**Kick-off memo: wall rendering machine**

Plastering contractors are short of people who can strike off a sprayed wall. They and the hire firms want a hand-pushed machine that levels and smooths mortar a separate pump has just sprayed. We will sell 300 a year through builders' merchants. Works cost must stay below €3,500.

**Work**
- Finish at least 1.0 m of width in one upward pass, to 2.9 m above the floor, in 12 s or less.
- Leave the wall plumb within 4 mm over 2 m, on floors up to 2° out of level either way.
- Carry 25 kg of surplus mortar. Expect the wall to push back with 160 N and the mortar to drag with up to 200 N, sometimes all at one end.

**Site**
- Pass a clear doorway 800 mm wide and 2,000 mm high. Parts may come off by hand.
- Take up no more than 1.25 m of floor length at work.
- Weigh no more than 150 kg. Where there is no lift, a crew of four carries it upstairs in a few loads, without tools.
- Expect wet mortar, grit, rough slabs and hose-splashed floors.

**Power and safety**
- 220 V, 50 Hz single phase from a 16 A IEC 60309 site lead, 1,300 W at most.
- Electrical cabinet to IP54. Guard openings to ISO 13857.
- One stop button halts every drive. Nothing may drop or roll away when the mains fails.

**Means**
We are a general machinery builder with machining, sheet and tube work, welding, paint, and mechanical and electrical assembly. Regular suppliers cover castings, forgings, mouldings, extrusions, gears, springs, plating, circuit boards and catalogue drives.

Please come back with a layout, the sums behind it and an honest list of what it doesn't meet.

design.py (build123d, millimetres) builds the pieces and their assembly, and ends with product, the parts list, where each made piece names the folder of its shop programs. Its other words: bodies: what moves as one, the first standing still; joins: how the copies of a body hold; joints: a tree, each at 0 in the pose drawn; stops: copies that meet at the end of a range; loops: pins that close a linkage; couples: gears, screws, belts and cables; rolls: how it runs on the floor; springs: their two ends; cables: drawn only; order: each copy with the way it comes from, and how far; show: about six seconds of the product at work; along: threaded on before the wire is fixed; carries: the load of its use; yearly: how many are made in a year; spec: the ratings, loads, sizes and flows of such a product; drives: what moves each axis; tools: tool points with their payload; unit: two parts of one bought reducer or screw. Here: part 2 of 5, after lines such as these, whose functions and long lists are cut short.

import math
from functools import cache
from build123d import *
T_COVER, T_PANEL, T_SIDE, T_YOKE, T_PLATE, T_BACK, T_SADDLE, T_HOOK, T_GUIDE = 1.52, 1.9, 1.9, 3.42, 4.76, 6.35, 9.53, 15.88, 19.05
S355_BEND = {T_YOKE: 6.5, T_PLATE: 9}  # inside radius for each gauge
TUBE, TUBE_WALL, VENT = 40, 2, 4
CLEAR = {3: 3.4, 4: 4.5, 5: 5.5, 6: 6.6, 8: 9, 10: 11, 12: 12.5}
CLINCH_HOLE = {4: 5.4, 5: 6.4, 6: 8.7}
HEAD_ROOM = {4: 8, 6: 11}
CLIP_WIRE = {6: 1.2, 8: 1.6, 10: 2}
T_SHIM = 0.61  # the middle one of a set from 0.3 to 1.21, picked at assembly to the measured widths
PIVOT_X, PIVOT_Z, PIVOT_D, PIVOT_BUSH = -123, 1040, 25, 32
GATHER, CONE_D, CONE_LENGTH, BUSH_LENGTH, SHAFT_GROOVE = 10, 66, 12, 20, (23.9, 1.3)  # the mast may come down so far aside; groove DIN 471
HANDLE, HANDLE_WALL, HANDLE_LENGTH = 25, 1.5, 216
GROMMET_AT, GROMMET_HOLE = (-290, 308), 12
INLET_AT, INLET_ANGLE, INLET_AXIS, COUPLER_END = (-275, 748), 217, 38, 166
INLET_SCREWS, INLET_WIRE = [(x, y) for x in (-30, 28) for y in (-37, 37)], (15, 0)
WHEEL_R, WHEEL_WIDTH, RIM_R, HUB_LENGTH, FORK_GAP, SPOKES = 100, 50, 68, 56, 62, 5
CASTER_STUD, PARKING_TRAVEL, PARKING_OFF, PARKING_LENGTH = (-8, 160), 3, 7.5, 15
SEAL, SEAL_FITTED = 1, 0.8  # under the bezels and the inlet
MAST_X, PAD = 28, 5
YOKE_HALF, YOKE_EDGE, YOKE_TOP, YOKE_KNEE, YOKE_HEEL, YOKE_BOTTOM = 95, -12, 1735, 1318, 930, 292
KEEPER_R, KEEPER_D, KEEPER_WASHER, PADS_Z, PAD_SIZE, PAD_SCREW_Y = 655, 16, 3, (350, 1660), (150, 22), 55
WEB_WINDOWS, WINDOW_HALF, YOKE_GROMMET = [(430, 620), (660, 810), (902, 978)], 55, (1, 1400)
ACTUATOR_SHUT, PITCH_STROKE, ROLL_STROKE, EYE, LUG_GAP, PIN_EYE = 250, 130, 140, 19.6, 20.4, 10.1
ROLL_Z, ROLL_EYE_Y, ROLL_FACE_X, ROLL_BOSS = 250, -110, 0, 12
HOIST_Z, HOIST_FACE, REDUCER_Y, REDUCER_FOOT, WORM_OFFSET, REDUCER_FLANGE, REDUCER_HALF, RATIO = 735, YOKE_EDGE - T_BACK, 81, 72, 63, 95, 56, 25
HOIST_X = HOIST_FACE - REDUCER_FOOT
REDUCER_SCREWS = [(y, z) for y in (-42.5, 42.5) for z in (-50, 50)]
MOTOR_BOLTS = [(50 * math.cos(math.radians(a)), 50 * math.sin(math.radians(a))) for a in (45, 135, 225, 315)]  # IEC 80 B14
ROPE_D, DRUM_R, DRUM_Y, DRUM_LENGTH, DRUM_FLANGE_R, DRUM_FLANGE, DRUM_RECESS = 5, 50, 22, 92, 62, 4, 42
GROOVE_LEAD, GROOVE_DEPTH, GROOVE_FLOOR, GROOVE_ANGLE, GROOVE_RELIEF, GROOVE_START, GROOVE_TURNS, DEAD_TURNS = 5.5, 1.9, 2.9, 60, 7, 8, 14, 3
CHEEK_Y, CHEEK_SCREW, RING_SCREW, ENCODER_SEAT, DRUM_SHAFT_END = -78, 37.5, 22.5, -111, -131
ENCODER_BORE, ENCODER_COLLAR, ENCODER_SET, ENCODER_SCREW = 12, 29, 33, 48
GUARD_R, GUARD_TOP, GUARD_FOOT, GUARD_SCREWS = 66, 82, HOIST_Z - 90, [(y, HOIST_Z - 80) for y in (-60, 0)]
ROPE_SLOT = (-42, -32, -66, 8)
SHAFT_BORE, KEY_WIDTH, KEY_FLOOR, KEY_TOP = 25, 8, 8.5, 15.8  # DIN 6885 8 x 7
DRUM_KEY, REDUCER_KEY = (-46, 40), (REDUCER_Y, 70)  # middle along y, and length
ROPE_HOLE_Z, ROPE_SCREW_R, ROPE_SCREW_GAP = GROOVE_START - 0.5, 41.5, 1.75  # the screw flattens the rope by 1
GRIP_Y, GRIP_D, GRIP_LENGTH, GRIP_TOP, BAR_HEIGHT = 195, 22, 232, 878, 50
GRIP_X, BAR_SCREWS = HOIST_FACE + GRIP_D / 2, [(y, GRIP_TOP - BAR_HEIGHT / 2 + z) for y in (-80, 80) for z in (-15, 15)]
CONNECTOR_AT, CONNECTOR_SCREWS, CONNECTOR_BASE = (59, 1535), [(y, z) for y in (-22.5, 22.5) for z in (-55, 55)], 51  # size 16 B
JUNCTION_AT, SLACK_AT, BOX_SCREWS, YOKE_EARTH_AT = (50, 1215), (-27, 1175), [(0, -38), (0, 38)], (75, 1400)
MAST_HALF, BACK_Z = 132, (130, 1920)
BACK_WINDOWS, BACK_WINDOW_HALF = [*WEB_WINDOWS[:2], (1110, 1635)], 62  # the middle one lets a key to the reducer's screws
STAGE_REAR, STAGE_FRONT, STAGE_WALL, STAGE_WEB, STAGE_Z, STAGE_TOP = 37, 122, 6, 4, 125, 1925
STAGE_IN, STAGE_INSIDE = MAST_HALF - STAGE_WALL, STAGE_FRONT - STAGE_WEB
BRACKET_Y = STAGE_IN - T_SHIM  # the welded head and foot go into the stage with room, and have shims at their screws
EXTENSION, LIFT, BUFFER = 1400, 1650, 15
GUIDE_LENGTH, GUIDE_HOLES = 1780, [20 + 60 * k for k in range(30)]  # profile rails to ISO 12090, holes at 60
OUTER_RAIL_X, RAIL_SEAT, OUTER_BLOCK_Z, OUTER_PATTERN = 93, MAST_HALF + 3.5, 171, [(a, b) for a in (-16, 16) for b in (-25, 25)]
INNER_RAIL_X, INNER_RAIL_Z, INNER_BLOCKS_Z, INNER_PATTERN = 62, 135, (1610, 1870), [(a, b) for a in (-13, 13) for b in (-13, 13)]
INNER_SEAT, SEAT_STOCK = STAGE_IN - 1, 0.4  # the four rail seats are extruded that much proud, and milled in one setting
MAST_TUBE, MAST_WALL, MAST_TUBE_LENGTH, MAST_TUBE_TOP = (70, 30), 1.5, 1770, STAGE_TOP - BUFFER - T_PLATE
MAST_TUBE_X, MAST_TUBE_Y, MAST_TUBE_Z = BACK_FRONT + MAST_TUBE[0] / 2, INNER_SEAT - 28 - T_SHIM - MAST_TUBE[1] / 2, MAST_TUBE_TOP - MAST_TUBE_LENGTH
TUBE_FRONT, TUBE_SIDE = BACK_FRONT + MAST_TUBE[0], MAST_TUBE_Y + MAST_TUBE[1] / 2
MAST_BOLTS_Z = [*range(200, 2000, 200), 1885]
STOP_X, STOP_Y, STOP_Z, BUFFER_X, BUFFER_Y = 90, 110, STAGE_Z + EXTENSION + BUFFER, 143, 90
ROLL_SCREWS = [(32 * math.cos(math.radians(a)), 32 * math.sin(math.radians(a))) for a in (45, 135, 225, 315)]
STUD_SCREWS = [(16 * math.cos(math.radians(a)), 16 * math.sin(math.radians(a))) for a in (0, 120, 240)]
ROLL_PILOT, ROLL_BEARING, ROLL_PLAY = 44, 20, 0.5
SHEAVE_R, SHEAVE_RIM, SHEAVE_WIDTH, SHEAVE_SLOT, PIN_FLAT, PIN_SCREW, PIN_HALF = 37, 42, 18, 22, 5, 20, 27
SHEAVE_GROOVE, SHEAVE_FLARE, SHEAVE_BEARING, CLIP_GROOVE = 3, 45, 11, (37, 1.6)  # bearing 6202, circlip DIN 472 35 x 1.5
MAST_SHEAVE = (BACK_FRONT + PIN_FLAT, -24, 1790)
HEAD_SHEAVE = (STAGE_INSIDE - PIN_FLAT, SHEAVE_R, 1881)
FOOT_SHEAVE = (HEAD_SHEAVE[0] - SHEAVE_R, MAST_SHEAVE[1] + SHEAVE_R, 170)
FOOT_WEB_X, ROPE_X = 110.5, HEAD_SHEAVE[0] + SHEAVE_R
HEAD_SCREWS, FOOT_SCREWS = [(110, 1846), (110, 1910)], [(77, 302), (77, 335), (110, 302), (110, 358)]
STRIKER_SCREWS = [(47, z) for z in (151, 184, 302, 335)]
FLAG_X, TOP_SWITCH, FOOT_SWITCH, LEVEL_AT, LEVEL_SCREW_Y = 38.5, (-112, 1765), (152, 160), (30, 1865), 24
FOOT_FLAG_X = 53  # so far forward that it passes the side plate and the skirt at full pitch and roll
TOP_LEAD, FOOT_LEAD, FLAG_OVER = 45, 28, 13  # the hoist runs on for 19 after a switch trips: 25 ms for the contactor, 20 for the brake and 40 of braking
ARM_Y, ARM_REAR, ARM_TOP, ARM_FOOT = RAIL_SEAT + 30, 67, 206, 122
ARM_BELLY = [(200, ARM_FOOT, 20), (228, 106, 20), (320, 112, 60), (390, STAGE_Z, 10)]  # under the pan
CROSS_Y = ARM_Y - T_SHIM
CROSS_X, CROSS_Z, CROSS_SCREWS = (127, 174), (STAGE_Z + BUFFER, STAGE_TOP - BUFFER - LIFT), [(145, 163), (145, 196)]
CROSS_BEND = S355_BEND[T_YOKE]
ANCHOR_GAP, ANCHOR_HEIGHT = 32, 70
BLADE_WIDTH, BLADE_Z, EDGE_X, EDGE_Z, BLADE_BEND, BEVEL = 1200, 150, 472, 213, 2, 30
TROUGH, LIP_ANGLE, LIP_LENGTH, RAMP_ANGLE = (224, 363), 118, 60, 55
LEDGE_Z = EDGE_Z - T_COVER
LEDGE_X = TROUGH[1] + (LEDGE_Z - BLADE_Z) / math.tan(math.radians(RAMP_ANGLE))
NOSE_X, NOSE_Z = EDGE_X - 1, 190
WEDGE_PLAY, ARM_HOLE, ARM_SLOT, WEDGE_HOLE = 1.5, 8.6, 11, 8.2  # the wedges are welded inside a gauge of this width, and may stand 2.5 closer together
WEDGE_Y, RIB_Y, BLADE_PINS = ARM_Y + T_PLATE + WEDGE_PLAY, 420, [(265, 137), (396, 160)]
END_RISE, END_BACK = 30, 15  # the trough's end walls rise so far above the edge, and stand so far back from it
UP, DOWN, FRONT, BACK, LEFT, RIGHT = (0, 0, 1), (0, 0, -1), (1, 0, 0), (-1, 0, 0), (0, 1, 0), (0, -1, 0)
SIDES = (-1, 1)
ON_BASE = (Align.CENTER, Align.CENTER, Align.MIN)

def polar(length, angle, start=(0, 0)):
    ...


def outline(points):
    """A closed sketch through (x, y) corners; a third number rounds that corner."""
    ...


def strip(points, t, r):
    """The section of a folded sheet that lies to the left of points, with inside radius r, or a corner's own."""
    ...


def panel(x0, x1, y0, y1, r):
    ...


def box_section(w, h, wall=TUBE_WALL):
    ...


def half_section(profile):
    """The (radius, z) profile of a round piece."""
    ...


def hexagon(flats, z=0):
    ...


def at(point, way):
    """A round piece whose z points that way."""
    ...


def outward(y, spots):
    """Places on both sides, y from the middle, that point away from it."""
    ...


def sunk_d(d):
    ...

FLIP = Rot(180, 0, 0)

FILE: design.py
def make_grip():
    with BuildPart() as grip:
        Cylinder(GRIP_D / 2, GRIP_LENGTH, align=ON_BASE)
        Hole(GRIP_D / 2 - TUBE_WALL)
    return grip.part


# ================================================================ hoist
def make_hoist_plate():
    """It has no window at the drum, which a hand would reach through those in mast and yoke."""
    with BuildPart() as plate:
        extrude(panel(-YOKE_HALF - 8, REDUCER_Y + 53, GUARD_FOOT, GRIP_TOP, 6), amount=T_BACK)
        with Locations(*[(REDUCER_Y + y, HOIST_Z + z) for y, z in REDUCER_SCREWS]):
            Hole(CLEAR[8] / 2)
        extrude(panel(-WINDOW_HALF, WINDOW_HALF, GRIP_TOP - BAR_HEIGHT + 4, GRIP_TOP + 20, 10), amount=T_BACK, mode=Mode.SUBTRACT)
        with Locations(*BAR_SCREWS):
            Hole(3)
        with Locations(*GUARD_SCREWS):
            Hole(2.5)
    return plate.part


def make_hoist_cheek():
    """The origin is the drum's axis; it closes the guard's end, and backs it up."""
    r = GUARD_R - 1
    with BuildPart() as cheek:
        extrude(outline([(REDUCER_FOOT, -r), (REDUCER_FOOT, GUARD_TOP - 1), (-r, GUARD_TOP - 1, 5), (-r, -r, 5)]), amount=T_PLATE)
        Hole(18)
        with Locations(*[(0, s * CHEEK_SCREW) for s in SIDES]):
            Hole(4)
        with Locations((-ENCODER_SCREW, 0)):
            Hole(2)
    return cheek.part


def make_drum_guard():
    """Keeps a slack rope on the drum, and hands from the nip at the rope's slot, which is 10 wide and over 80 from it, to ISO 13857.
    The gap of 20 over the drum's flange, beside the reducer, still needs a cover."""
    rear, low, high = HOIST_X - GUARD_R, HOIST_Z - GUARD_R, HOIST_Z + GUARD_TOP
    with BuildPart() as guard:
        extrude(Plane.XZ.offset(T_PLATE - CHEEK_Y) * strip([(HOIST_FACE, GUARD_FOOT), (HOIST_FACE, low), (rear, low), (rear, high), (HOIST_FACE - 2, high)], T_COVER, 2), amount=CHEEK_Y - T_PLATE - DRUM_Y - 5)
        extrude(Plane.XY.offset(high) * panel(*ROPE_SLOT, 4), amount=T_COVER, mode=Mode.SUBTRACT)
        with Locations(*[at((HOIST_FACE, y, z), BACK) for y, z in GUARD_SCREWS]):
            Hole(CLEAR[5] / 2, depth=2 * T_COVER)
    return guard.part


def make_drum():
    """The rope's end goes down the cross hole, under a screw that a spanner reaches beside the reducer; three dead turns take most of the pull."""
    root, far = DRUM_R - ROPE_D / 2, DRUM_LENGTH - DRUM_FLANGE
    crest, land0, land1 = root + GROOVE_DEPTH, DRUM_FLANGE + GROOVE_RELIEF, far - GROOVE_RELIEF
    flank = GROOVE_FLOOR / 2 + (GROOVE_DEPTH + 0.1) * math.tan(math.radians(GROOVE_ANGLE / 2))
    groove = Plane.XZ * outline([(root, -GROOVE_FLOOR / 2), (crest + 0.1, -flank), (crest + 0.1, flank), (root, GROOVE_FLOOR / 2)])  # not round: the rope bears on the floor and both flanks
    turn = sweep(groove, Helix(GROOVE_LEAD, GROOVE_LEAD, root), is_frenet=True)
    with BuildPart() as drum:
        revolve(half_section([(36, 0), (DRUM_FLANGE_R, 0), (DRUM_FLANGE_R, DRUM_FLANGE), (root - 0.25, DRUM_FLANGE), (root - 0.25, land0), (crest, land0), (crest, land1), (root - 0.25, land1), (root - 0.25, far),
                              (DRUM_FLANGE_R, far), (DRUM_FLANGE_R, DRUM_LENGTH), (13, DRUM_LENGTH), (12.5, DRUM_LENGTH - 0.5), (12.5, DRUM_RECESS + 0.5), (13, DRUM_RECESS), (36, DRUM_RECESS)]), Axis.Z)
        with Locations(*[(0, 0, GROOVE_START + k * GROOVE_LEAD) for k in range(GROOVE_TURNS)]):
            add(turn, mode=Mode.SUBTRACT)
        with Locations((0, 0, DRUM_RECESS)):
            Box(KEY_TOP, KEY_WIDTH, DRUM_LENGTH, align=(Align.MIN, Align.CENTER, Align.MIN), mode=Mode.SUBTRACT)
        with Locations(at((root, 0, ROPE_HOLE_Z), FRONT)):
            Hole(2.75, depth=14)
        with Locations((ROPE_SCREW_R, 0, 0)):
            Hole(2.5, depth=ROPE_HOLE_Z + 4)
            Hole(2.1, depth=ROPE_HOLE_Z + 6.9)
    return drum.part


def make_drum_shaft():
    """z is the product's y."""
    r, collar, end = SHAFT_BORE / 2 - 0.01, (DRUM_Y - DRUM_RECESS, REDUCER_Y - REDUCER_HALF), REDUCER_Y + REDUCER_HALF - 1
    stub = ENCODER_BORE / 2 - 0.01
    with BuildPart() as shaft:
        revolve(half_section([(0, DRUM_SHAFT_END), (stub - 0.5, DRUM_SHAFT_END), (stub, DRUM_SHAFT_END + 0.5), (stub, ENCODER_SEAT), (r - 1, ENCODER_SEAT), (r, ENCODER_SEAT + 1),
                              (r, collar[0]), (16, collar[0]), (16, collar[1]), (r, collar[1]), (r, end - 1), (r - 1, end), (4, end), (4, end - 18), (3.4, end - 18), (3.4, end - 22), (0, end - 22)]), Axis.Z)
        with BuildSketch(Plane.YZ.offset(KEY_FLOOR)):
            for middle, length in (DRUM_KEY, REDUCER_KEY):
                with Locations((0, middle)):
                    SlotOverall(length, KEY_WIDTH, rotation=90)
        extrude(amount=5, mode=Mode.SUBTRACT)
    return shaft.part


def make_drum_spacer():
    with BuildPart() as spacer:
        Cylinder(16, DRUM_Y - DRUM_LENGTH - CHEEK_Y + T_PLATE + 0.5, align=ON_BASE)
        Hole(13)
    return spacer.part


def make_sheave():
    w, seat, clip, bore = SHEAVE_WIDTH / 2, SHEAVE_BEARING / 2, CLIP_GROOVE[0] / 2, 17.49  # N7
    with BuildPart() as sheave:
        revolve(half_section([(15, -w), (SHEAVE_RIM - 0.5, -w), (SHEAVE_RIM, 0.5 - w), (SHEAVE_RIM, w - 0.5), (SHEAVE_RIM - 0.5, w), (18, w), (bore, w - 0.5), (bore, seat + CLIP_GROOVE[1]),
                              (clip, seat + CLIP_GROOVE[1]), (clip, seat), (bore, seat), (bore, -seat), (15, -seat)]), Axis.Z)
        apex = (SHEAVE_R - ROPE_D / 2 + SHEAVE_GROOVE * (1 - 1 / math.sin(math.radians(SHEAVE_FLARE / 2))), 0)
        revolve(half_section([(*apex, SHEAVE_GROOVE), *[polar(16, s * SHEAVE_FLARE / 2, apex) for s in SIDES]]), Axis.Z, mode=Mode.SUBTRACT)
    return sheave.part


def make_sheave_pin():
    """Its flats lie on the plate that it is screwed to."""
    r = 7.505
    with BuildPart() as pin:
        revolve(half_section([(0, -PIN_HALF), (r - 0.8, -PIN_HALF), (r, 0.8 - PIN_HALF), (r, PIN_HALF - 0.8), (r - 0.8, PIN_HALF), (0, PIN_HALF)]), Axis.Z)
        with Locations(*[(PIN_FLAT, 0, s * (SHEAVE_SLOT / 2 - 0.5 + 10)) for s in SIDES]):
            Box(5, 20, 20, align=(Align.MIN, Align.CENTER, Align.CENTER), mode=Mode.SUBTRACT)
        with Locations(*[at((PIN_FLAT, 0, s * PIN_SCREW), FRONT) for s in SIDES]):
            Hole(3)
    return pin.part


def make_sheave_spacer():
    with BuildPart() as spacer:
        Cylinder(10, 5.3, align=ON_BASE)
        Hole(7.6)
    return spacer.part


# ================================================================ fixed mast
def make_back_plate():
    tab = FOOT_SWITCH[0] + 16
    with BuildPart() as plate:
        extrude(outline([(-MAST_HALF, BACK_Z[0], 4), (tab, BACK_Z[0], 6), (tab, FOOT_SWITCH[1] + 18, 6), (MAST_HALF, FOOT_SWITCH[1] + 40, 8), (MAST_HALF, BACK_Z[1], 4), (-MAST_HALF, BACK_Z[1], 4)]), amount=T_BACK)
        extrude(Pos(*MAST_SHEAVE[1:]) * panel(-SHEAVE_SLOT / 2, SHEAVE_SLOT / 2, -SHEAVE_RIM - 2, SHEAVE_RIM + 2, 1), amount=T_BACK, mode=Mode.SUBTRACT)
        for z0, z1 in BACK_WINDOWS:
            extrude(panel(-BACK_WINDOW_HALF, BACK_WINDOW_HALF, z0, z1, 12), amount=T_BACK, mode=Mode.SUBTRACT)
        with Locations(*[(s * MAST_TUBE_Y, z) for s in SIDES for z in MAST_BOLTS_Z]):
            Hole(CLINCH_HOLE[6] / 2)
        with Locations(*[(MAST_SHEAVE[1] + s * PIN_SCREW, MAST_SHEAVE[2]) for s in SIDES]):
            Hole(CLEAR[6] / 2)
        with Locations((0, PIVOT_Z)):
            Hole(ROLL_PILOT / 2 + 0.1)
        with Locations(TOP_SWITCH, FOOT_SWITCH):
            Hole(6)  # M12 x 1
        with Locations(*[(LEVEL_AT[0] + s * LEVEL_SCREW_Y, LEVEL_AT[1]) for s in SIDES]):
            Hole(2)
        with Locations(*[Pos(y, PIVOT_Z + z) * FLIP for y, z in ROLL_SCREWS], *[(0, PIVOT_Z + s * KEEPER_R, T_BACK) for s in SIDES]):
            CounterSinkHole(CLEAR[6] / 2, sunk_d(6) / 2, counter_sink_angle=90)
        with Locations(*[(ROLL_EYE_Y + y, ROLL_Z + z, T_BACK) for y, z in STUD_SCREWS]):
            CounterSinkHole(CLEAR[5] / 2, sunk_d(5) / 2, counter_sink_angle=90)
    return plate.part


@cache
def make_left_mast_tube():
    """Each screw goes in through a larger hole in the wall opposite, so that it clamps one wall only."""
    w, h = MAST_TUBE
    with BuildPart() as tube:
        extrude(box_section(w, h, MAST_WALL), amount=MAST_TUBE_LENGTH)
        for s, d in zip(SIDES, (CLEAR[6], HEAD_ROOM[6])):
            with Locations(*[at((s * w / 2, 0, z - MAST_TUBE_Z), (s, 0, 0)) for z in MAST_BOLTS_Z]):
                Hole(d / 2, depth=2 * MAST_WALL)
        for s, d in zip(SIDES, (HEAD_ROOM[4], CLEAR[4])):
            with Locations(*[at((INNER_RAIL_X + a - MAST_TUBE_X, s * h / 2, z + b - MAST_TUBE_Z), (0, s, 0)) for z in INNER_BLOCKS_Z for a, b in INNER_PATTERN]):
                Hole(d / 2, depth=2 * MAST_WALL)
    return tube.part


def make_right_mast_tube():
    with BuildPart() as tube:
        add(make_left_mast_tube().mirror(Plane.XZ))
    return tube.part


def make_tube_cap():
    w, h = MAST_TUBE
    with BuildPart() as cap:
        extrude(panel(0.8 - w / 2, w / 2 - 0.8, 0.8 - h / 2, h / 2 - 0.8, 2), amount=T_PLATE)
        Hole(3)
    return cap.part


def make_stop_lug():
    """The origin is the buffer; its upright leg lies on the tube's outer side."""
    with BuildPart() as lug:
        extrude(Plane.YZ * strip([(TUBE_SIDE - STOP_Y, 35), (TUBE_SIDE - STOP_Y, 0), (10, 0)], T_YOKE, S355_BEND[T_YOKE]), amount=10, both=True)
        Hole(3)
    return lug.part


def make_block_shim():
    with BuildPart() as shim:
        extrude(panel(-19, 19, -19, 19, 2), amount=T_SHIM)
        with Locations(*INNER_PATTERN):
            Hole(CLEAR[4] / 2)
    return shim.part


def make_roll_housing():
    """z = 0 is flush with the back of the back plate."""
    seat, pilot = PIVOT_BUSH / 2, ROLL_PILOT / 2
    with BuildPart() as housing:
        revolve(half_section([(seat + 0.5, 0), (pilot - 0.5, 0), (pilot, 0.5), (pilot, T_BACK), (40, T_BACK), (40, T_BACK + 9.5), (39.5, T_BACK + 10), (pilot, T_BACK + 10), (pilot, ROLL_BEARING - 0.5), (pilot - 0.5, ROLL_BEARING),
                              (seat, ROLL_BEARING), (seat, 0.5)]), Axis.Z)
        with Locations(*ROLL_SCREWS):
            Hole(3)
    return housing.part


def make_roll_stud():
    """Carries the roll actuator's eye; z = 0 bears on the back plate."""
    length = MAST_X - ROLL_FACE_X
    with BuildPart() as stud:
        revolve(half_section([(4, 0), (22, 0), (22, 6.5), (21.5, 7), (10, 7), (10, length - 0.5), (9.5, length), (4, length)]), Axis.Z)
        with Locations(*STUD_SCREWS):
            Hole(2.5)
    return stud.part


# ================================================================ sliding stage
STAGE_NOTCH = STAGE_TOP - HEAD_SHEAVE[2] + SHEAVE_RIM + 3


def stage_section(stock=0):
    inner, outer = INNER_SEAT - stock, RAIL_SEAT + stock
    half = [(STAGE_INSIDE, STAGE_IN, 1), (INNER_RAIL_X + 8, STAGE_IN), (INNER_RAIL_X + 8, inner), (INNER_RAIL_X - 8, inner), (INNER_RAIL_X - 8, STAGE_IN), (STAGE_REAR, STAGE_IN, 0.5), (STAGE_REAR, MAST_HALF, 1),
            (OUTER_RAIL_X - 11, MAST_HALF, 0.5), (OUTER_RAIL_X - 11, outer), (OUTER_RAIL_X + 11, outer), (OUTER_RAIL_X + 11, MAST_HALF, 0.5), (STAGE_FRONT, MAST_HALF, 3)]
    return outline([(p[0], -p[1], *p[2:]) for p in half] + half[::-1])


def make_stage():
    """An extruded channel; z = 0 is its foot."""
    length = STAGE_TOP - STAGE_Z
    with BuildPart() as stage:
        extrude(stage_section(), amount=length)
        extrude(Plane.YZ.offset(STAGE_INSIDE) * Pos(HEAD_SHEAVE[1], length) * panel(-SHEAVE_SLOT / 2, SHEAVE_SLOT / 2, -STAGE_NOTCH, 10, 4), amount=STAGE_WEB, mode=Mode.SUBTRACT)
        with Locations(*[at((STAGE_FRONT, HEAD_SHEAVE[1] + s * PIN_SCREW, HEAD_SHEAVE[2] - STAGE_Z), FRONT) for s in SIDES]):
            Hole(CLEAR[6] / 2, depth=2 * STAGE_WEB)
        with Locations(*outward(MAST_HALF, [(OUTER_RAIL_X, z) for z in GUIDE_HOLES])):
            Hole(2.5, depth=2 * STAGE_WALL)
        with Locations(*outward(MAST_HALF, [(INNER_RAIL_X, INNER_RAIL_Z + z - STAGE_Z) for z in GUIDE_HOLES] + [(x, z - STAGE_Z) for x, z in HEAD_SCREWS + FOOT_SCREWS]),
                       *[at((x, -MAST_HALF, z - STAGE_Z), RIGHT) for x, z in STRIKER_SCREWS]):
            Hole(CLEAR[5] / 2, depth=2 * STAGE_WALL)
    return stage.part


def make_head_plate():
    with BuildPart() as plate:
        extrude(outline([(STAGE_REAR, -MAST_HALF, 2), (BUFFER_X + 13, -MAST_HALF, 10), (BUFFER_X + 13, MAST_HALF, 10), (STAGE_REAR, MAST_HALF, 2)]), amount=T_PLATE)
        with Locations(*[(BUFFER_X, s * BUFFER_Y) for s in SIDES]):
            Hole(3)
    return plate.part


def make_head_lug():
    with BuildPart() as lug:
        extrude(outline([(STAGE_INSIDE - 1, STAGE_TOP), (80, STAGE_TOP), (101, HEAD_SCREWS[0][1] - 12, 4), (STAGE_INSIDE - 1, HEAD_SCREWS[0][1] - 12, 4)]), amount=T_BACK)
        with Locations(*HEAD_SCREWS):
            Hole(2.5)
    return lug.part


def make_head_shim():
    """Makes the welded head up to the stage's inside width."""
    (x, low), (_, high) = HEAD_SCREWS
    with BuildPart() as shim:
        extrude(panel(x - 9, STAGE_INSIDE - 1, low - 9, high + 9, 2), amount=T_SHIM)
        with Locations(*HEAD_SCREWS):
            Hole(CLEAR[5] / 2)
    return shim.part


def make_foot_plate():
    """Its tongues carry the carriage's buffers and guard the rope under the sheave; its ends meet the mast's stops."""
    rear, notch = TUBE_FRONT + 3, TUBE_SIDE + 3
    tongue = [(x, FOOT_SHEAVE[1] + y, 6) for x, y in ((rear, 42), (FOOT_SHEAVE[0] - 10, 22), (FOOT_SHEAVE[0] - 10, -22), (rear, -42))]
    half = [(rear, notch, 2), (STOP_X - 10, notch, 3), (STOP_X - 10, MAST_HALF, 3), (STAGE_FRONT, MAST_HALF, 3), (STAGE_FRONT, BUFFER_Y + 16, 4), (BUFFER_X + 13, BUFFER_Y + 16, 8), (BUFFER_X + 13, BUFFER_Y - 16, 8),
            (STAGE_FRONT, BUFFER_Y - 16, 4)]
    with BuildPart() as plate:
        extrude(outline(tongue + [(x, -y, r) for x, y, r in half] + half[::-1]), amount=T_PLATE)
        with Locations(*[(BUFFER_X, s * BUFFER_Y) for s in SIDES]):
            Hole(3)
    return plate.part


def make_foot_cheek():
    """It is thin enough to pass under the inner blocks; its screws bear in shear."""
    with BuildPart() as cheek:
        extrude(outline([(STOP_X - 6, STAGE_Z), (STAGE_INSIDE - 1, STAGE_Z), (STAGE_INSIDE - 1, 372, 4), (INNER_RAIL_X + 9, 372, 4), (INNER_RAIL_X + 9, 285, 6), (96, 230, 10)]), amount=T_YOKE)
        with Locations(*FOOT_SCREWS):
            Hole(2.5)
    return cheek.part


def make_foot_shim():
    """Always the middle size: the cheek springs to the stage's width, and stays clear of the inner blocks."""
    with BuildPart() as shim:
        extrude(panel(INNER_RAIL_X + 9, STAGE_INSIDE - 1, FOOT_SCREWS[0][1] - 9, FOOT_SCREWS[-1][1] + 9, 2), amount=T_SHIM)
        with Locations(*FOOT_SCREWS):
            Hole(CLEAR[5] / 2)
    return shim.part


def make_foot_web():
    half, y, top = BRACKET_Y - T_YOKE, FOOT_SHEAVE[1], FOOT_SHEAVE[2] + 35
    with BuildPart() as web:
        extrude(outline([(-half, STAGE_Z), (half, STAGE_Z), (half, FOOT_SHEAVE[2]), (y + 30, top, 20), (y - 30, top, 20), (-half, FOOT_SHEAVE[2])]), amount=T_BACK)
        with Locations(FOOT_SHEAVE[1:]):
            Hole(10.15)
    return web.part


def make_foot_stub():
    """The foot sheave's axle; z = 0 bears on the web."""
    seat = FOOT_WEB_X - FOOT_SHEAVE[0] - 5.5
    end = seat + 10.9
    with BuildPart() as stub:
        revolve(half_section([(0, -4), (9.5, -4), (10, -3.5), (10, 0), (19, 0), (19, 8), (10, seat - 6), (10, seat), (7.505, seat), (7.505, end - 0.6), (6.9, end), (3, end), (3, end - 14), (2.5, end - 14), (2.5, end - 17), (0, end - 17)]), Axis.Z)
    return stub.part


def make_striker():
    """Its flag trips the top switch as the stage comes to the end of its travel."""
    top, length, edge = TOP_SWITCH[1] - EXTENSION + TOP_LEAD, TOP_LEAD + FLAG_OVER, INNER_RAIL_X - 8.5
    relief = top - length - 4
    with BuildPart() as striker:
        extrude(outline([(40, STRIKER_SCREWS[0][1] - 10, 3), (edge, STRIKER_SCREWS[0][1] - 10, 3), (edge, top), (FLAG_X + 7.5, top), (FLAG_X + 7.5, relief, 1), (40, relief, 1)]), amount=T_YOKE)
        extrude(Plane.XZ.offset(-top) * strip([(edge, T_YOKE), (FLAG_X, T_YOKE), (FLAG_X, T_YOKE - 22)], T_YOKE, 3.5), amount=length)
        with Locations(*STRIKER_SCREWS):
            Hole(2.5)
    return striker.part


# ================================================================ carriage and blade
def arm_plate(outer):
    """outer is the z of the face that takes the countersinks; their screws centre the arm on its block, so that it can't slip round."""
    lip = polar((ARM_TOP - BLADE_Z) / math.sin(math.radians(LIP_ANGLE)), LIP_ANGLE, (TROUGH[0] - 2, BLADE_Z))
    with BuildPart() as arm:
        extrude(outline([(ARM_REAR, ARM_FOOT, 2), *ARM_BELLY, (412, 150, 10), (412, 185, 5), (*polar(43, RAMP_ANGLE, (TROUGH[1] + 2, BLADE_Z)), 4), (TROUGH[1] + 2, BLADE_Z, 4), (TROUGH[0] - 2, BLADE_Z, 8),
                         (*lip, 4), (ARM_REAR, ARM_TOP, 2)]), amount=T_PLATE)
        with BuildSketch():
            with Locations(BLADE_PINS[0]):
                Circle(ARM_HOLE / 2)
            with Locations(BLADE_PINS[1]):
                SlotOverall(ARM_SLOT, ARM_HOLE)
        extrude(amount=T_PLATE, mode=Mode.SUBTRACT)
        with Locations(*[at((OUTER_RAIL_X + a, OUTER_BLOCK_Z + b, outer), UP if outer else DOWN) for a, b in OUTER_PATTERN]):
            CounterSinkHole(CLEAR[5] / 2, sunk_d(5) / 2, counter_sink_angle=90)
        with Locations(*CROSS_SCREWS):
            Hole(CLEAR[6] / 2)
    return arm.part


def make_right_arm():
    with BuildPart() as arm:
        add(arm_plate(T_PLATE))
    return arm.part


def make_left_arm():
    """It has a flag for the foot switch."""
    with BuildPart() as arm:
        add(arm_plate(0))
        extrude(Plane.XZ.offset(-FOOT_SWITCH[1] - FLAG_OVER) * strip([(FOOT_FLAG_X, 32), (FOOT_FLAG_X, 0), (ARM_REAR + 1, 0)], T_PLATE, S355_BEND[T_PLATE]), amount=FLAG_OVER + FOOT_LEAD)
    return arm.part


def make_carriage_beam():
    (x0, x1), (z0, z1), corner = CROSS_X, CROSS_Z, T_YOKE + CROSS_BEND + 2
    with BuildPart() as beam:
        extrude(Plane.XZ * strip([(x0, z0), (x1, z0), (x1, z1), (x0, z1)], T_YOKE, CROSS_BEND), amount=CROSS_Y - corner, both=True)
        extrude(Plane.XY.offset(z0 + corner) * strip([(x0, -CROSS_Y), (x1, -CROSS_Y), (x1, CROSS_Y), (x0, CROSS_Y)], T_YOKE, CROSS_BEND), amount=z1 - z0 - 2 * corner)
        extrude(Plane.XY.offset(z1 + 1) * panel(x0 - 10, ROPE_X + 9, HEAD_SHEAVE[1] - 14, HEAD_SHEAVE[1] + 14, 4), amount=-T_YOKE - 2, mode=Mode.SUBTRACT)
        with Locations((ROPE_X, HEAD_SHEAVE[1], z0)):
            Hole(CLEAR[8] / 2, depth=2 * T_YOKE)
        with Locations(*outward(CROSS_Y, CROSS_SCREWS)):
            Hole(CLINCH_HOLE[6] / 2, depth=2 * T_YOKE)
    return beam.part


def make_arm_shim():
    """Makes the folded beam up to the width over the two blocks."""
    with BuildPart() as shim:
        extrude(panel(CROSS_X[0] + 1, CROSS_X[1] - 9, CROSS_Z[0] + 10, ARM_TOP - 2, 2), amount=T_SHIM)
        with Locations(*CROSS_SCREWS):
            Hole(CLEAR[6] / 2)
    return shim.part


def make_anchor_gusset():
    """Carries the rope's pull from the beam's lower flange into its web."""
    rear, web, floor, snipe = CROSS_X[0] + 2, CROSS_X[1] - T_YOKE, CROSS_Z[0] + T_YOKE, CROSS_BEND + 1
    with BuildPart() as gusset:
        extrude(outline([(rear, floor), (web - snipe, floor), (web, floor + snipe), (web, floor + ANCHOR_HEIGHT), (web - 8, floor + ANCHOR_HEIGHT, 3), (rear, floor + 8, 3)]), amount=T_YOKE)
    return gusset.part


def make_blade_pan():
    with BuildPart() as pan:
        extrude(Plane.XZ * strip([polar(LIP_LENGTH, LIP_ANGLE, (TROUGH[0], BLADE_Z)), (TROUGH[0], BLADE_Z), (TROUGH[1], BLADE_Z), (LEDGE_X, LEDGE_Z), (EDGE_X, LEDGE_Z)], T_COVER, BLADE_BEND), amount=BLADE_WIDTH / 2, both=True)
        land = (EDGE_X + 0.5, LEDGE_Z)
        extrude(Plane.XZ * outline([land, (land[0], EDGE_Z + 2), polar(6, 180 - BEVEL, land)]), amount=BLADE_WIDTH, both=True, mode=Mode.SUBTRACT)
    return pan.part


def make_blade_nose():
    """Smooths the coat under the cutting edge, and keeps that edge straight."""
    with BuildPart() as nose:
        extrude(Plane.XZ * strip([polar(36, 188, (NOSE_X, NOSE_Z)), (NOSE_X, NOSE_Z), (NOSE_X, LEDGE_Z)], T_COVER, BLADE_BEND), amount=BLADE_WIDTH / 2, both=True)
    return nose.part


def make_blade_wedge():
    with BuildPart() as wedge:
        extrude(outline([(246, STAGE_Z, 5), (398, STAGE_Z, 10), (416, 148, 10), (430, LEDGE_Z), (LEDGE_X, LEDGE_Z, BLADE_BEND + 1), (TROUGH[1], BLADE_Z, BLADE_BEND + 1), (246, BLADE_Z)]), amount=T_PLATE)
        with Locations(*BLADE_PINS):
            Hole(WEDGE_HOLE / 2)  # drilled after welding, in a jig that the pan lies on
    return wedge.part


def make_blade_rib():
    heel = polar(40, RAMP_ANGLE, (TROUGH[1], BLADE_Z))
    with BuildPart() as rib:
        extrude(outline([heel, (NOSE_X - T_COVER, NOSE_Z + 6), (NOSE_X - T_COVER, LEDGE_Z), (LEDGE_X, LEDGE_Z, BLADE_BEND + 1)]), amount=T_PANEL)
    return rib.part


def make_blade_end():
    """Keeps the mortar in the trough; its front edge stays clear of the coat beside the pass."""
    floor, top, mitre = BLADE_Z + T_COVER, EDGE_Z + END_RISE, T_COVER * math.tan(math.radians(RAMP_ANGLE / 2))
    heel = (TROUGH[0] + T_COVER * math.tan(math.radians(90 - LIP_ANGLE / 2)), floor)
    with BuildPart() as end:
        extrude(outline([(*heel, BLADE_BEND + 1), (TROUGH[1] - mitre, floor, BLADE_BEND + 1), (LEDGE_X - mitre, EDGE_Z), (EDGE_X - END_BACK, EDGE_Z), (EDGE_X - END_BACK, top, 10),
                         (*polar((top - floor) / math.sin(math.radians(LIP_ANGLE)), LIP_ANGLE, heel), 10)]), amount=T_COVER)
    return end.part


# ================================================================ standard parts: z = 0 bears on the work
KEYS = {3: 2.5, 4: 3, 5: 4, 6: 5, 8: 6, 10: 8, 12: 10}
FLATS = {4: 7, 5: 8, 6: 10, 8: 13, 10: 16, 12: 18, 16: 24, 19: 24, 20: 30, 22: 27}


@cache
def make_cap_screw(d, length):
    r = {3: 5.5, 4: 7, 5: 8.5, 6: 10, 8: 13, 12: 18}[d] / 2
    with BuildPart() as screw:
        revolve(half_section([(0, -length), (d / 2, -length), (d / 2, 0), (r, 0), (r, d), (0, d)]), Axis.Z)
        extrude(hexagon(KEYS[d], d / 2), amount=d, mode=Mode.SUBTRACT)
    return screw.part


@cache
def make_button_screw(d, length):
    r, h = {4: 7.6, 5: 9.5, 6: 10.5, 8: 14}[d] / 2, 0.55 * d
    with BuildPart() as screw:
        revolve(half_section([(0, -length), (d / 2, -length), (d / 2, 0), (r, 0), (r, h / 3), (r / 2, h), (0, h)]), Axis.Z)
        extrude(hexagon(0.62 * d, h / 3), amount=h, mode=Mode.SUBTRACT)
    return screw.part


@cache
def make_sunk_screw(d, length):
    with BuildPart() as screw:
        revolve(half_section([(0, -length), (d / 2, -length), (d / 2, -0.62 * d), (1.12 * d, 0), (0, 0)]), Axis.Z)
        extrude(hexagon(0.62 * d), amount=-0.44 * d, mode=Mode.SUBTRACT)
    return screw.part


@cache
def make_bolt(d, length):
    with BuildPart() as bolt:
        extrude(hexagon(FLATS[d]), amount={5: 3.5, 6: 4, 10: 6.4}[d])
        Cylinder(d / 2, length, align=(Align.CENTER, Align.CENTER, Align.MAX))
    return bolt.part


@cache
def make_nut(d, height):
    with BuildPart() as nut:
        extrude(hexagon(FLATS[d]), amount=height)
        Hole(d / 2)
    return nut.part


@cache
def make_lock_nut(d):
    height, top = {4: (3.2, 5), 6: (5.2, 7), 8: (6.8, 9.2), 10: (8.4, 11.4), 12: (10.8, 14.4), 16: (14.8, 19.6)}[d]
    with BuildPart() as nut:
        extrude(hexagon(FLATS[d]), amount=height)
        Cylinder(0.45 * FLATS[d], top, align=ON_BASE)
        Hole(d / 2)
    return nut.part


@cache
def make_ring(bore, outside, length):
    """Washers, plain bushes, bearing rings and standoffs."""
    with BuildPart() as ring:
        Cylinder(outside / 2, length, align=ON_BASE)
        Hole(bore / 2)
    return ring.part


@cache
def make_rod(d, length):
    with BuildPart() as rod:
        Cylinder(d / 2, length, align=ON_BASE)
    return rod.part


def make_set_screw(d):
    with BuildPart() as screw:
        Cylinder(d / 2, d, align=(Align.CENTER, Align.CENTER, Align.MAX))
        extrude(hexagon(d / 2), amount=-0.4 * d, mode=Mode.SUBTRACT)
    return screw.part


@cache
def make_flanged_bush(bore, outside, length, flange, thick):
    with BuildPart() as bush:
        revolve(half_section([(bore / 2, -thick), (flange / 2, -thick), (flange / 2, 0), (outside / 2, 0), (outside / 2, length - 0.5), (outside / 2 - 0.5, length), (bore / 2, length)]), Axis.Z)
    return bush.part


@cache
def make_clinch_nut(d):
    r, h = {4: (3.95, 2), 6: (5.5, 4)}[d]
    with BuildPart() as nut:
        revolve(half_section([(d / 2, -0.9), (CLINCH_HOLE[d] / 2, -0.9), (CLINCH_HOLE[d] / 2, 0), (r, 0), (r, h), (d / 2, h)]), Axis.Z)
    return nut.part


@cache
def make_shoulder_screw(length):
    with BuildPart() as screw:  # ISO 7379, shoulder 10, thread M8
        revolve(half_section([(0, -length - 13), (4, -length - 13), (4, -length), (4.99, -length), (4.99, 0), (8, 0), (8, 7), (0, 7)]), Axis.Z)
        extrude(hexagon(5, 3), amount=5, mode=Mode.SUBTRACT)
    return screw.part


@cache
def make_clevis_pin(d, grip):
    head, hole = {6: (2, 1.6), 8: (3, 2), 10: (4, 3.2)}[d], grip + CLIP_WIRE[d] / 2 + 0.2
    with BuildPart() as pin:  # ISO 2341 B
        revolve(half_section([(0, -hole - d / 2), (d / 2 - 1, -hole - d / 2), (d / 2 - 0.03, 1 - hole - d / 2), (d / 2 - 0.03, 0), (0.85 * d, 0), (0.85 * d, head[0] - 0.5), (0.85 * d - 0.5, head[0]), (0, head[0])]), Axis.Z)
        with Locations(at((0, 0, -hole), FRONT)):
            Hole(head[1] / 2)
    return pin.part


def make_ring_pin(d, grip):
    with BuildPart() as pin:
        add(make_clevis_pin(d, grip))
        with Locations(at((0, 0, 17), LEFT)):
            Torus(14.5, 1.5)
    return pin.part


def make_parking_screw():
    """Its tip presses on the wheel's rim."""
    with BuildPart() as screw:
        revolve(half_section([(0, -PARKING_LENGTH), (3, -PARKING_LENGTH), (3, 3 - PARKING_LENGTH), (5, 3 - PARKING_LENGTH), (5, 0), (11.5, 0), (12.5, 1), (12.5, 9), (11.5, 10), (0, 10)]), Axis.Z)
        with PolarLocations(13.5, 12):
            Cylinder(2, 10, align=ON_BASE, mode=Mode.SUBTRACT)
    return screw.part


@cache
def make_spring_cotter(d):
    """The origin is the pin's cross hole, and the eye lies toward x."""
    wire = CLIP_WIRE[d]
    r = d / 2 + wire / 2 - 0.03
    near, far = polar(r, 35), polar(r, 145)
    with BuildLine() as path:
        Line((-r - 4, 0), (3.6 * d, 0))
        eye = JernArc((3.6 * d, 0), (1, 0), r, 200)
        Spline(eye @ 1, (r + d / 2, 1.3 * wire), near, tangents=(eye % 1, polar(1, 125)))
        ThreePointArc(near, (0, r), far)
        JernArc(far, polar(1, 235), 1.5 * wire, -85)
    with BuildPart() as cotter:  # DIN 11024
        sweep(Face(Wire.make_circle(wire / 2, Plane.YZ.offset(-r - 4))), path.wire())
    return cotter.part


def make_circlip():
    with BuildPart() as clip:  # DIN 472 35 x 1.5
        with BuildSketch():
            Circle(18.5)
            Circle(15.2, mode=Mode.SUBTRACT)
            Rectangle(20, 9, align=(Align.MIN, Align.CENTER), mode=Mode.SUBTRACT)
        extrude(amount=1.5)
    return clip.part


def make_shaft_clip():
    with BuildPart() as clip:  # DIN 471 25 x 1.2
        with BuildSketch():
            Circle(15.5)
            Circle(SHAFT_GROOVE[0] / 2, mode=Mode.SUBTRACT)
            Rectangle(20, 4, align=(Align.MIN, Align.CENTER), mode=Mode.SUBTRACT)
        extrude(amount=1.2)
    return clip.part


@cache
def make_key(length):
    with BuildPart() as key:  # DIN 6885 A 8 x 7
        with BuildSketch(Plane.YZ):
            SlotOverall(length, 8, rotation=90)
        extrude(amount=7)
    return key.part


@cache
def make_gland(d, bore):
    k = d / 16
    with BuildPart() as gland:
        revolve(half_section([(0, -8 * k), (d / 2, -8 * k), (d / 2, 0), (7.6 * k, 0), (7.6 * k, 5.5 * k), (10.6 * k, 5.5 * k), (10.6 * k, 19 * k), (7.6 * k, 25 * k), (0, 25 * k)]), Axis.Z)
        extrude(hexagon(19 * k), amount=3.5 * k)
        Hole(bore / 2)
    return gland.part

def make_grommet(sheet):
    """Its tapered lip goes in first."""
    r = GROMMET_HOLE / 2
    with BuildPart() as grommet:
        revolve(half_section([(3, -2), (r + 2, -2, 1), (r + 2, 0), (r, 0), (r, sheet), (r + 1, sheet), (r - 0.5, sheet + 2), (3, sheet + 2)]), Axis.Z)
    return grommet.part


def make_buffer():
    with BuildPart() as buffer:
        revolve(half_section([(0, -6), (3, -6), (3, 0), (10, 0), (10, BUFFER, 2), (0, BUFFER)]), Axis.Z)
    return buffer.part


def make_tube_plug():
    """Its ribs are a press fit in the tube."""
    inside, tight = HANDLE / 2 - HANDLE_WALL, 0.04  # as sold they stand out 0.4 and fold over
    core, rib = inside - 1, inside + tight
    with BuildPart() as plug:
        extrude(panel(-HANDLE / 2, HANDLE / 2, -HANDLE / 2, HANDLE / 2, 2 * HANDLE_WALL), amount=3)
        extrude(panel(-core, core, -core, core, HANDLE_WALL), amount=-12)
        for k in (1, 2, 3):
            extrude(Pos(0, 0, -4 * k) * panel(-rib, rib, -rib, rib, HANDLE_WALL + tight), amount=2)
        extrude(panel(2 - core, core - 2, 2 - core, core - 2, 1), amount=-12, mode=Mode.SUBTRACT)
    return plug.part


def make_grip_plug():
    """Its ribs are larger than the bore, and bend as it goes in."""
    bore = GRIP_D / 2 - TUBE_WALL
    with BuildPart() as plug:
        revolve(half_section([(0, 0), (bore - 3.2, 0), (bore - 3.2, -12), (bore - 2, -12), (bore - 2, 0), (GRIP_D / 2, 0), (GRIP_D / 2, 1.5, 1), (0, 1.5)]), Axis.Z)
        with Locations(*[(0, 0, -4 * k) for k in (1, 2, 3)]):
            add(make_ring(2 * bore - 5, 2 * bore + 0.7, 0.8))
    return plug.part


def make_earth_lug():
    with BuildPart() as lug:
        Cylinder(6, 1, align=ON_BASE)
        with Locations((0, -12)):
            Box(4, 14, 1, align=ON_BASE)
        with Locations((0, -15)):
            Box(4, 9, 4.5, align=ON_BASE)
        Hole(3.2)
    return lug.part


# ================================================================ bought units
def make_wheel_centre():
    rim, hub = WHEEL_WIDTH / 2 - 2, HUB_LENGTH / 2
    half = [(20, hub - 14), (23.49, hub - 14), (23.49, hub), (28, hub), (30, 13, 3), (RIM_R - 9, 11, 3), (RIM_R - 6, rim), (RIM_R, rim)]
    with BuildPart() as centre:
        revolve(half_section([(p[0], -p[1], *p[2:]) for p in half] + half[::-1]), Axis.Z)
        with BuildSketch():
            with PolarLocations(0, SPOKES, start_angle=15):
                add(outline([(33, -7, 4), (53, -21, 5), (57, 0, 30), (53, 21, 5), (33, 7, 4)]))
        extrude(amount=hub, both=True, mode=Mode.SUBTRACT)
    return centre.part


def make_tyre():
    w = WHEEL_WIDTH / 2
    with BuildPart() as tyre:
        revolve(half_section([(RIM_R, 2 - w), (RIM_R + 6, -w, 4), (WHEEL_R, -w, 8), (WHEEL_R, w, 8), (RIM_R + 6, w, 4), (RIM_R, w - 2)]), Axis.Z)
    return tyre.part


@cache
def make_actuator_case(shut, stroke, rod, pin):
    """From the rear eye along z; the motor lies beside the tube."""
    with BuildPart() as case:
        with BuildSketch(Plane.YZ):
            Circle(9)
            Rectangle(18, 15, align=(Align.CENTER, Align.MIN))
            Circle(pin / 2 + 0.03, mode=Mode.SUBTRACT)
        extrude(amount=EYE / 2, both=True)
        extrude(Plane.XY.offset(14) * panel(-20, 20, -20, 57, 14), amount=32)
        with Locations((0, 0, 46)):
            Cylinder(16, shut - 60, align=ON_BASE)
        with Locations((0, 37, 46)):
            Cylinder(19, 66, align=ON_BASE)
        revolve(half_section([(0, shut - 28 - stroke), (rod / 2 + 2, shut - 28 - stroke), (rod / 2 + 2, shut - 20), (rod / 2 + 0.05, shut - 20), (rod / 2 + 0.05, shut), (0, shut)]), Axis.Z, mode=Mode.SUBTRACT)
    return case.part


@cache
def make_actuator_rod(stroke, rod, pin):
    """The origin is its eye."""
    with BuildPart() as ram:
        revolve(half_section([(0, -28 - stroke), (rod / 2 + 1.95, -28 - stroke), (rod / 2 + 1.95, -20 - stroke), (rod / 2, -20 - stroke), (rod / 2, 8.5), (rod / 2 - 1, 9.5), (0, 9.5)]), Axis.Z)
        with Locations(*[(s * (EYE / 2 + 2), 0, 0) for s in SIDES]):
            Box(4, rod, 28, mode=Mode.SUBTRACT)
        with Locations(at((0, 0, 0), FRONT)):
            Hole(pin / 2 + 0.03)
    return ram.part


def rail_section(width, height, play=0):
    w, neck = width / 2 + play, width * 0.38 + play
    half = [(w, 0), (w, 0.34 * height + play), (neck, 0.48 * height + play), (neck, 0.62 * height - play), (w, 0.76 * height - play), (w, 0.9 * height + play), (w - 1.5, height + play)]
    return outline(half + [(-a, b) for a, b in half[::-1]])


def make_outer_rail():
    with BuildPart() as rail:  # size 20, screwed from above
        extrude(rail_section(20, 17.5), amount=GUIDE_LENGTH)
        with Locations(*[at((0, 17.5, z), LEFT) for z in GUIDE_HOLES]):
            CounterBoreHole(3, 4.75, 8.5, depth=20)
    return rail.part


def make_inner_rail():
    with BuildPart() as rail:  # size 15, screwed from below
        extrude(rail_section(15, 15), amount=GUIDE_LENGTH)
        with Locations(*[at((0, 0, z), RIGHT) for z in GUIDE_HOLES]):
            Hole(2.5, depth=8)
    return rail.part


def make_guide_block(rail, width, floor, top, length, pattern, screw):
    with BuildPart() as block:
        extrude(panel(-width / 2, width / 2, floor, top - 0.5, 1), amount=length / 2, both=True)
        extrude(panel(-width / 2, width / 2, floor, top, 1), amount=length / 2 - 11, both=True)
        extrude(rail_section(*rail, 0.04), amount=length, both=True, mode=Mode.SUBTRACT)
        with Locations(*[at((a, top, b), LEFT) for a, b in pattern]):
            Hole(screw / 2, depth=screw + 1)
    return block.part


def make_outer_block():
    return make_guide_block((20, 17.5), 44, 4.6, 30, 92.2, OUTER_PATTERN, 5)


def make_inner_block():
    return make_guide_block((15, 15), 34, 4.3, 28, 61.4, INNER_PATTERN, 4)


def make_reducer_housing():
    """Size 63; the origin is the middle of the output shaft, which lies along y."""
    with BuildPart() as housing:
        Cylinder(64, 72, rotation=(90, 0, 0))
        Cylinder(42, 2 * REDUCER_HALF - 9, rotation=(90, 0, 0))
        with Locations((REDUCER_FOOT, 0, 0)):
            Box(18, 103, 124, align=(Align.MAX, Align.CENTER, Align.CENTER))
        with Locations((-WORM_OFFSET, 0, -REDUCER_FLANGE)):
            Cylinder(33, REDUCER_FLANGE + 70, align=ON_BASE)
            Cylinder(60, 10, align=ON_BASE)
            Cylinder(40, 3.5, align=ON_BASE, mode=Mode.SUBTRACT)
            Cylinder(15.05, REDUCER_FLANGE + 61, align=ON_BASE, mode=Mode.SUBTRACT)
            with Locations((0, 0, REDUCER_FLANGE)):
                Cylinder(22, 80.2, mode=Mode.SUBTRACT)
            with Locations(*MOTOR_BOLTS):
                Hole(CLEAR[6] / 2, depth=11)
        Cylinder(56, 56.2, rotation=(90, 0, 0), mode=Mode.SUBTRACT)
        Cylinder(22.55, 120, rotation=(90, 0, 0), mode=Mode.SUBTRACT)
        with Locations(*[at((REDUCER_FOOT, y, z), FRONT) for y, z in REDUCER_SCREWS]):
            Hole(4, depth=16)
    return housing.part


def make_reducer_wheel():
    with BuildPart() as wheel:
        Cylinder(22.5, 2 * REDUCER_HALF)
        Cylinder(30, 56)
        Cylinder(45, 26)
        Hole(12.5)
        Box(KEY_TOP, KEY_WIDTH, 2 * REDUCER_HALF, align=(Align.MIN, Align.CENTER, Align.CENTER), mode=Mode.SUBTRACT)
    return wheel.part


def make_reducer_worm():
    """z = 0 is the motor's flange."""
    with BuildPart() as worm:
        revolve(half_section([(9.5, 5), (15, 5), (15, REDUCER_FLANGE - 40), (17.5, REDUCER_FLANGE - 40), (17.5, REDUCER_FLANGE + 40), (15, REDUCER_FLANGE + 40), (15, REDUCER_FLANGE + 60), (0, REDUCER_FLANGE + 60), (0, 43), (9.5, 43)]), Axis.Z)
        Box(12.3, 6, 43, align=(Align.MIN, Align.CENTER, Align.MIN), mode=Mode.SUBTRACT)
    return worm.part


def make_motor_housing():
    """Frame 80 B14 with its terminal box, two capacitors and fan cowl; z = 0 is the flange."""
    with BuildPart() as housing:
        revolve(half_section([(10.05, 3), (39.95, 3), (39.95, 0), (60, 0), (60, -14), (70, -24), (70, -195), (77, -195), (77, -272), (64, -285), (30, -285), (30, -283), (63, -283), (75, -271), (75, -205), (10.05, -205),
                              (10.05, -185), (63, -185), (63, -30), (10.05, -30)]), Axis.Z)
        with BuildSketch(Plane.XY.offset(-190)):
            with PolarLocations(73, 20, start_angle=9):
                Rectangle(9, 3)
        extrude(amount=160)
        extrude(Plane.XZ.offset(66) * panel(-46, 46, -120, -30, 8), amount=56)
        with Locations(*[(s * 24, -99, -205) for s in SIDES]):
            Cylinder(21, 90, align=ON_BASE)
        with Locations(at((46, -99, -75), FRONT)):
            Cylinder(11, 16, align=ON_BASE)
        with Locations(*MOTOR_BOLTS):
            Hole(3, depth=13)
    return housing.part


def make_motor_stator():
    with BuildPart() as stator:
        revolve(half_section([(36, -155), (40, -155), (40, -176, 5), (57, -176, 5), (57, -155), (63, -155), (63, -60), (57, -60), (57, -39, 5), (40, -39, 5), (40, -60), (36, -60)]), Axis.Z)
    return stator.part


def make_motor_rotor():
    with BuildPart() as rotor:
        revolve(half_section([(0, 40), (9, 40), (9.5, 39.5), (9.5, 0), (10, 0), (10, -30.1), (13, -30.1), (13, -60), (35.6, -60), (35.6, -155), (13, -155), (13, -184.9), (10, -184.9), (10, -258), (66, -258), (66, -266), (14, -276), (0, -276)]), Axis.Z)
        with Locations((0, 0, 6)):
            Box(12, 6, 32, align=(Align.MIN, Align.CENTER, Align.MIN))
    return rotor.part


def make_motor_brake():
    with BuildPart() as brake:
        revolve(half_section([(10.1, -205), (52, -205), (52, -216), (47, -216), (47, -222), (52, -222), (52, -248), (14, -248), (14, -216), (10.1, -216)]), Axis.Z)
    return brake.part


def make_flange_bearing():
    with BuildPart() as housing:  # two-bolt flange unit, bore 25
        extrude(outline([(0, -62, 11), (34, 0, 24), (0, 62, 11), (-34, 0, 24)]), amount=9)
        Cylinder(27, 18, align=ON_BASE)
        Hole(16.55)
        with Locations((0, 0, 9)):
            Cylinder(19.05, 8.2, mode=Mode.SUBTRACT)
        with Locations(*[(0, s * CHEEK_SCREW) for s in SIDES]):
            Hole(CLEAR[8] / 2)
    return housing.part


def make_flange_bearing_ring():
    with BuildPart() as ring:
        revolve(half_section([(12.5, 0.5), (16.5, 0.5), (16.5, 5), (19, 5), (19, 13), (16.5, 13), (16.5, 27), (12.5, 27)]), Axis.Z)
        with Locations(at((-16.5, 0, RING_SCREW), BACK)):
            Hole(2, depth=5)
    return ring.part


def make_encoder_housing():
    """It rides on its hub, and a spring tether keeps it from turning; z = 0 is the hoist cheek."""
    back = ENCODER_COLLAR + 9
    with BuildPart() as housing:
        revolve(half_section([(10.05, back), (29, back), (29, back + 26, 3), (0, back + 26), (0, back + 18.1), (13.05, back + 18.1), (13.05, back + 4), (10.05, back + 4)]), Axis.Z)
        extrude(Plane.XZ * strip([(-ENCODER_SCREW - 8, 0), (-38, 0), (-38, back), (-24, back)], 1, 1), amount=8, both=True)
        with Locations((-ENCODER_SCREW, 0)):
            Hole(CLEAR[4] / 2)
    return housing.part


def make_encoder_hub():
    bore, back = ENCODER_BORE / 2, ENCODER_COLLAR + 9
    with BuildPart() as hub:
        revolve(half_section([(bore, ENCODER_COLLAR), (10, ENCODER_COLLAR), (10, back + 4.1), (13, back + 4.1), (13, back + 18), (bore, back + 18)]), Axis.Z)
        with Locations(at((0, 10, ENCODER_SET), LEFT)):
            Hole(2, depth=5)
    return hub.part


def make_rope_terminal():
    with BuildPart() as terminal:
        revolve(half_section([(0, -15), (4, -15), (4, 18), (4.5, 18), (4.5, 46), (3.5, 48), (0, 48)]), Axis.Z)
    return terminal.part


def make_inlet():
    """IEC 60309, 16 A, two poles and earth; its mouth looks along x."""
    with BuildPart() as inlet:
        extrude(panel(-38, 36, -43, 43, 6), amount=4)
        with BuildSketch(Plane.XZ):
            add(outline([(-38, 0), (30, 0), (30, 64, 4), (-12, 64, 14), (-38, 34, 10)]))
        extrude(amount=30, both=True)
        with Locations(at((30, 0, INLET_AXIS), FRONT)):
            Cylinder(25, 20, align=ON_BASE)
        with Locations(at((14, 0, INLET_AXIS), FRONT)):
            Cylinder(21.75, 40, align=ON_BASE, mode=Mode.SUBTRACT)
        with Locations(*INLET_SCREWS):
            Hole(CLEAR[4] / 2)
    return inlet.part


def make_inlet_seal():
    with BuildPart() as seal:
        extrude(panel(-38, 36, -43, 43, 6), amount=SEAL)
        with Locations(*INLET_SCREWS):
            Hole(2)
        with Locations(INLET_WIRE):
            Hole(12)
    return seal.part


def make_coupler():
    """With its sprung lid open over the inlet."""
    with BuildPart() as coupler:
        revolve(Plane.XY.offset(INLET_AXIS) * outline([(14, 0), (14, 21.75), (50, 21.75), (50, 28), (62, 28, 2), (66, 24), (110, 23, 30), (COUPLER_END, 16, 2), (COUPLER_END, 0)]), Axis((0, 0, INLET_AXIS), FRONT))
        with Locations((50, 0, INLET_AXIS + 20)):
            Box(12, 26, 16, align=(Align.MIN, Align.CENTER, Align.MIN))
        with Locations((36, 0, INLET_AXIS + 29)):
            Box(16, 20, 6, align=(Align.MIN, Align.CENTER, Align.MIN))
        with Locations((17, 0, INLET_AXIS + 27)):
            Cylinder(25, 11, align=ON_BASE)
            with Locations((0, 0, 4)):
                Cylinder(19, 8, align=ON_BASE, mode=Mode.SUBTRACT)
    return coupler.part


def make_coupler_nut():
    """Grips the mains lead."""
    with BuildPart() as nut:
        revolve(half_section([(5, 0), (15, 0), (14, 16, 3), (8, 24), (5, 24)]), Axis.Z)
    return nut.part


def make_connector_base():
    with BuildPart() as base:
        extrude(panel(-28.5, 28.5, -61, 61, 5), amount=5)
        extrude(panel(-21.5, 21.5, -47, 47, 5), amount=CONNECTOR_BASE)
        with Locations(at((0, -47, 17), RIGHT), at((0, -47, 39), RIGHT)):
            Cylinder(10, 22, align=ON_BASE)
        with Locations(*CONNECTOR_SCREWS):
            Hole(CLEAR[5] / 2)
    return base.part


def make_connector_hood():
    with BuildPart() as hood:
        extrude(panel(-21.5, 21.5, -47, 47, 5), amount=64)
        fillet(hood.edges().group_by(Axis.Z)[-1], 4)
        with Locations(at((0, -47, 48), RIGHT)):
            Cylinder(14, 24, align=ON_BASE)
    return hood.part


def make_connector_lever():
    with BuildPart() as lever:
        extrude(Plane.XY.offset(2) * strip([(23.5, 22), (23.5, 55), (-23.5, 55), (-23.5, 22)], 2, 3), amount=16)
        extrude(Plane.YZ.offset(-23.5) * outline([(22, 3), (40, 3), (38, -14, 4), (26, -14, 4)]), amount=47)
        with Locations((0, 30, -6)):
            Box(43, 30, 20, mode=Mode.SUBTRACT)
    return lever.part


@cache
def make_sensor_box(width, height):
    """The distribution box, and the body of the slack-rope switch."""
    with BuildPart() as box:
        extrude(panel(-10, 10, -44, 44, 4), amount=4)
        extrude(panel(-width / 2, width / 2, -30, 30, 3), amount=height)
        with Locations(*BOX_SCREWS):
            Hole(CLEAR[4] / 2)
    return box.part
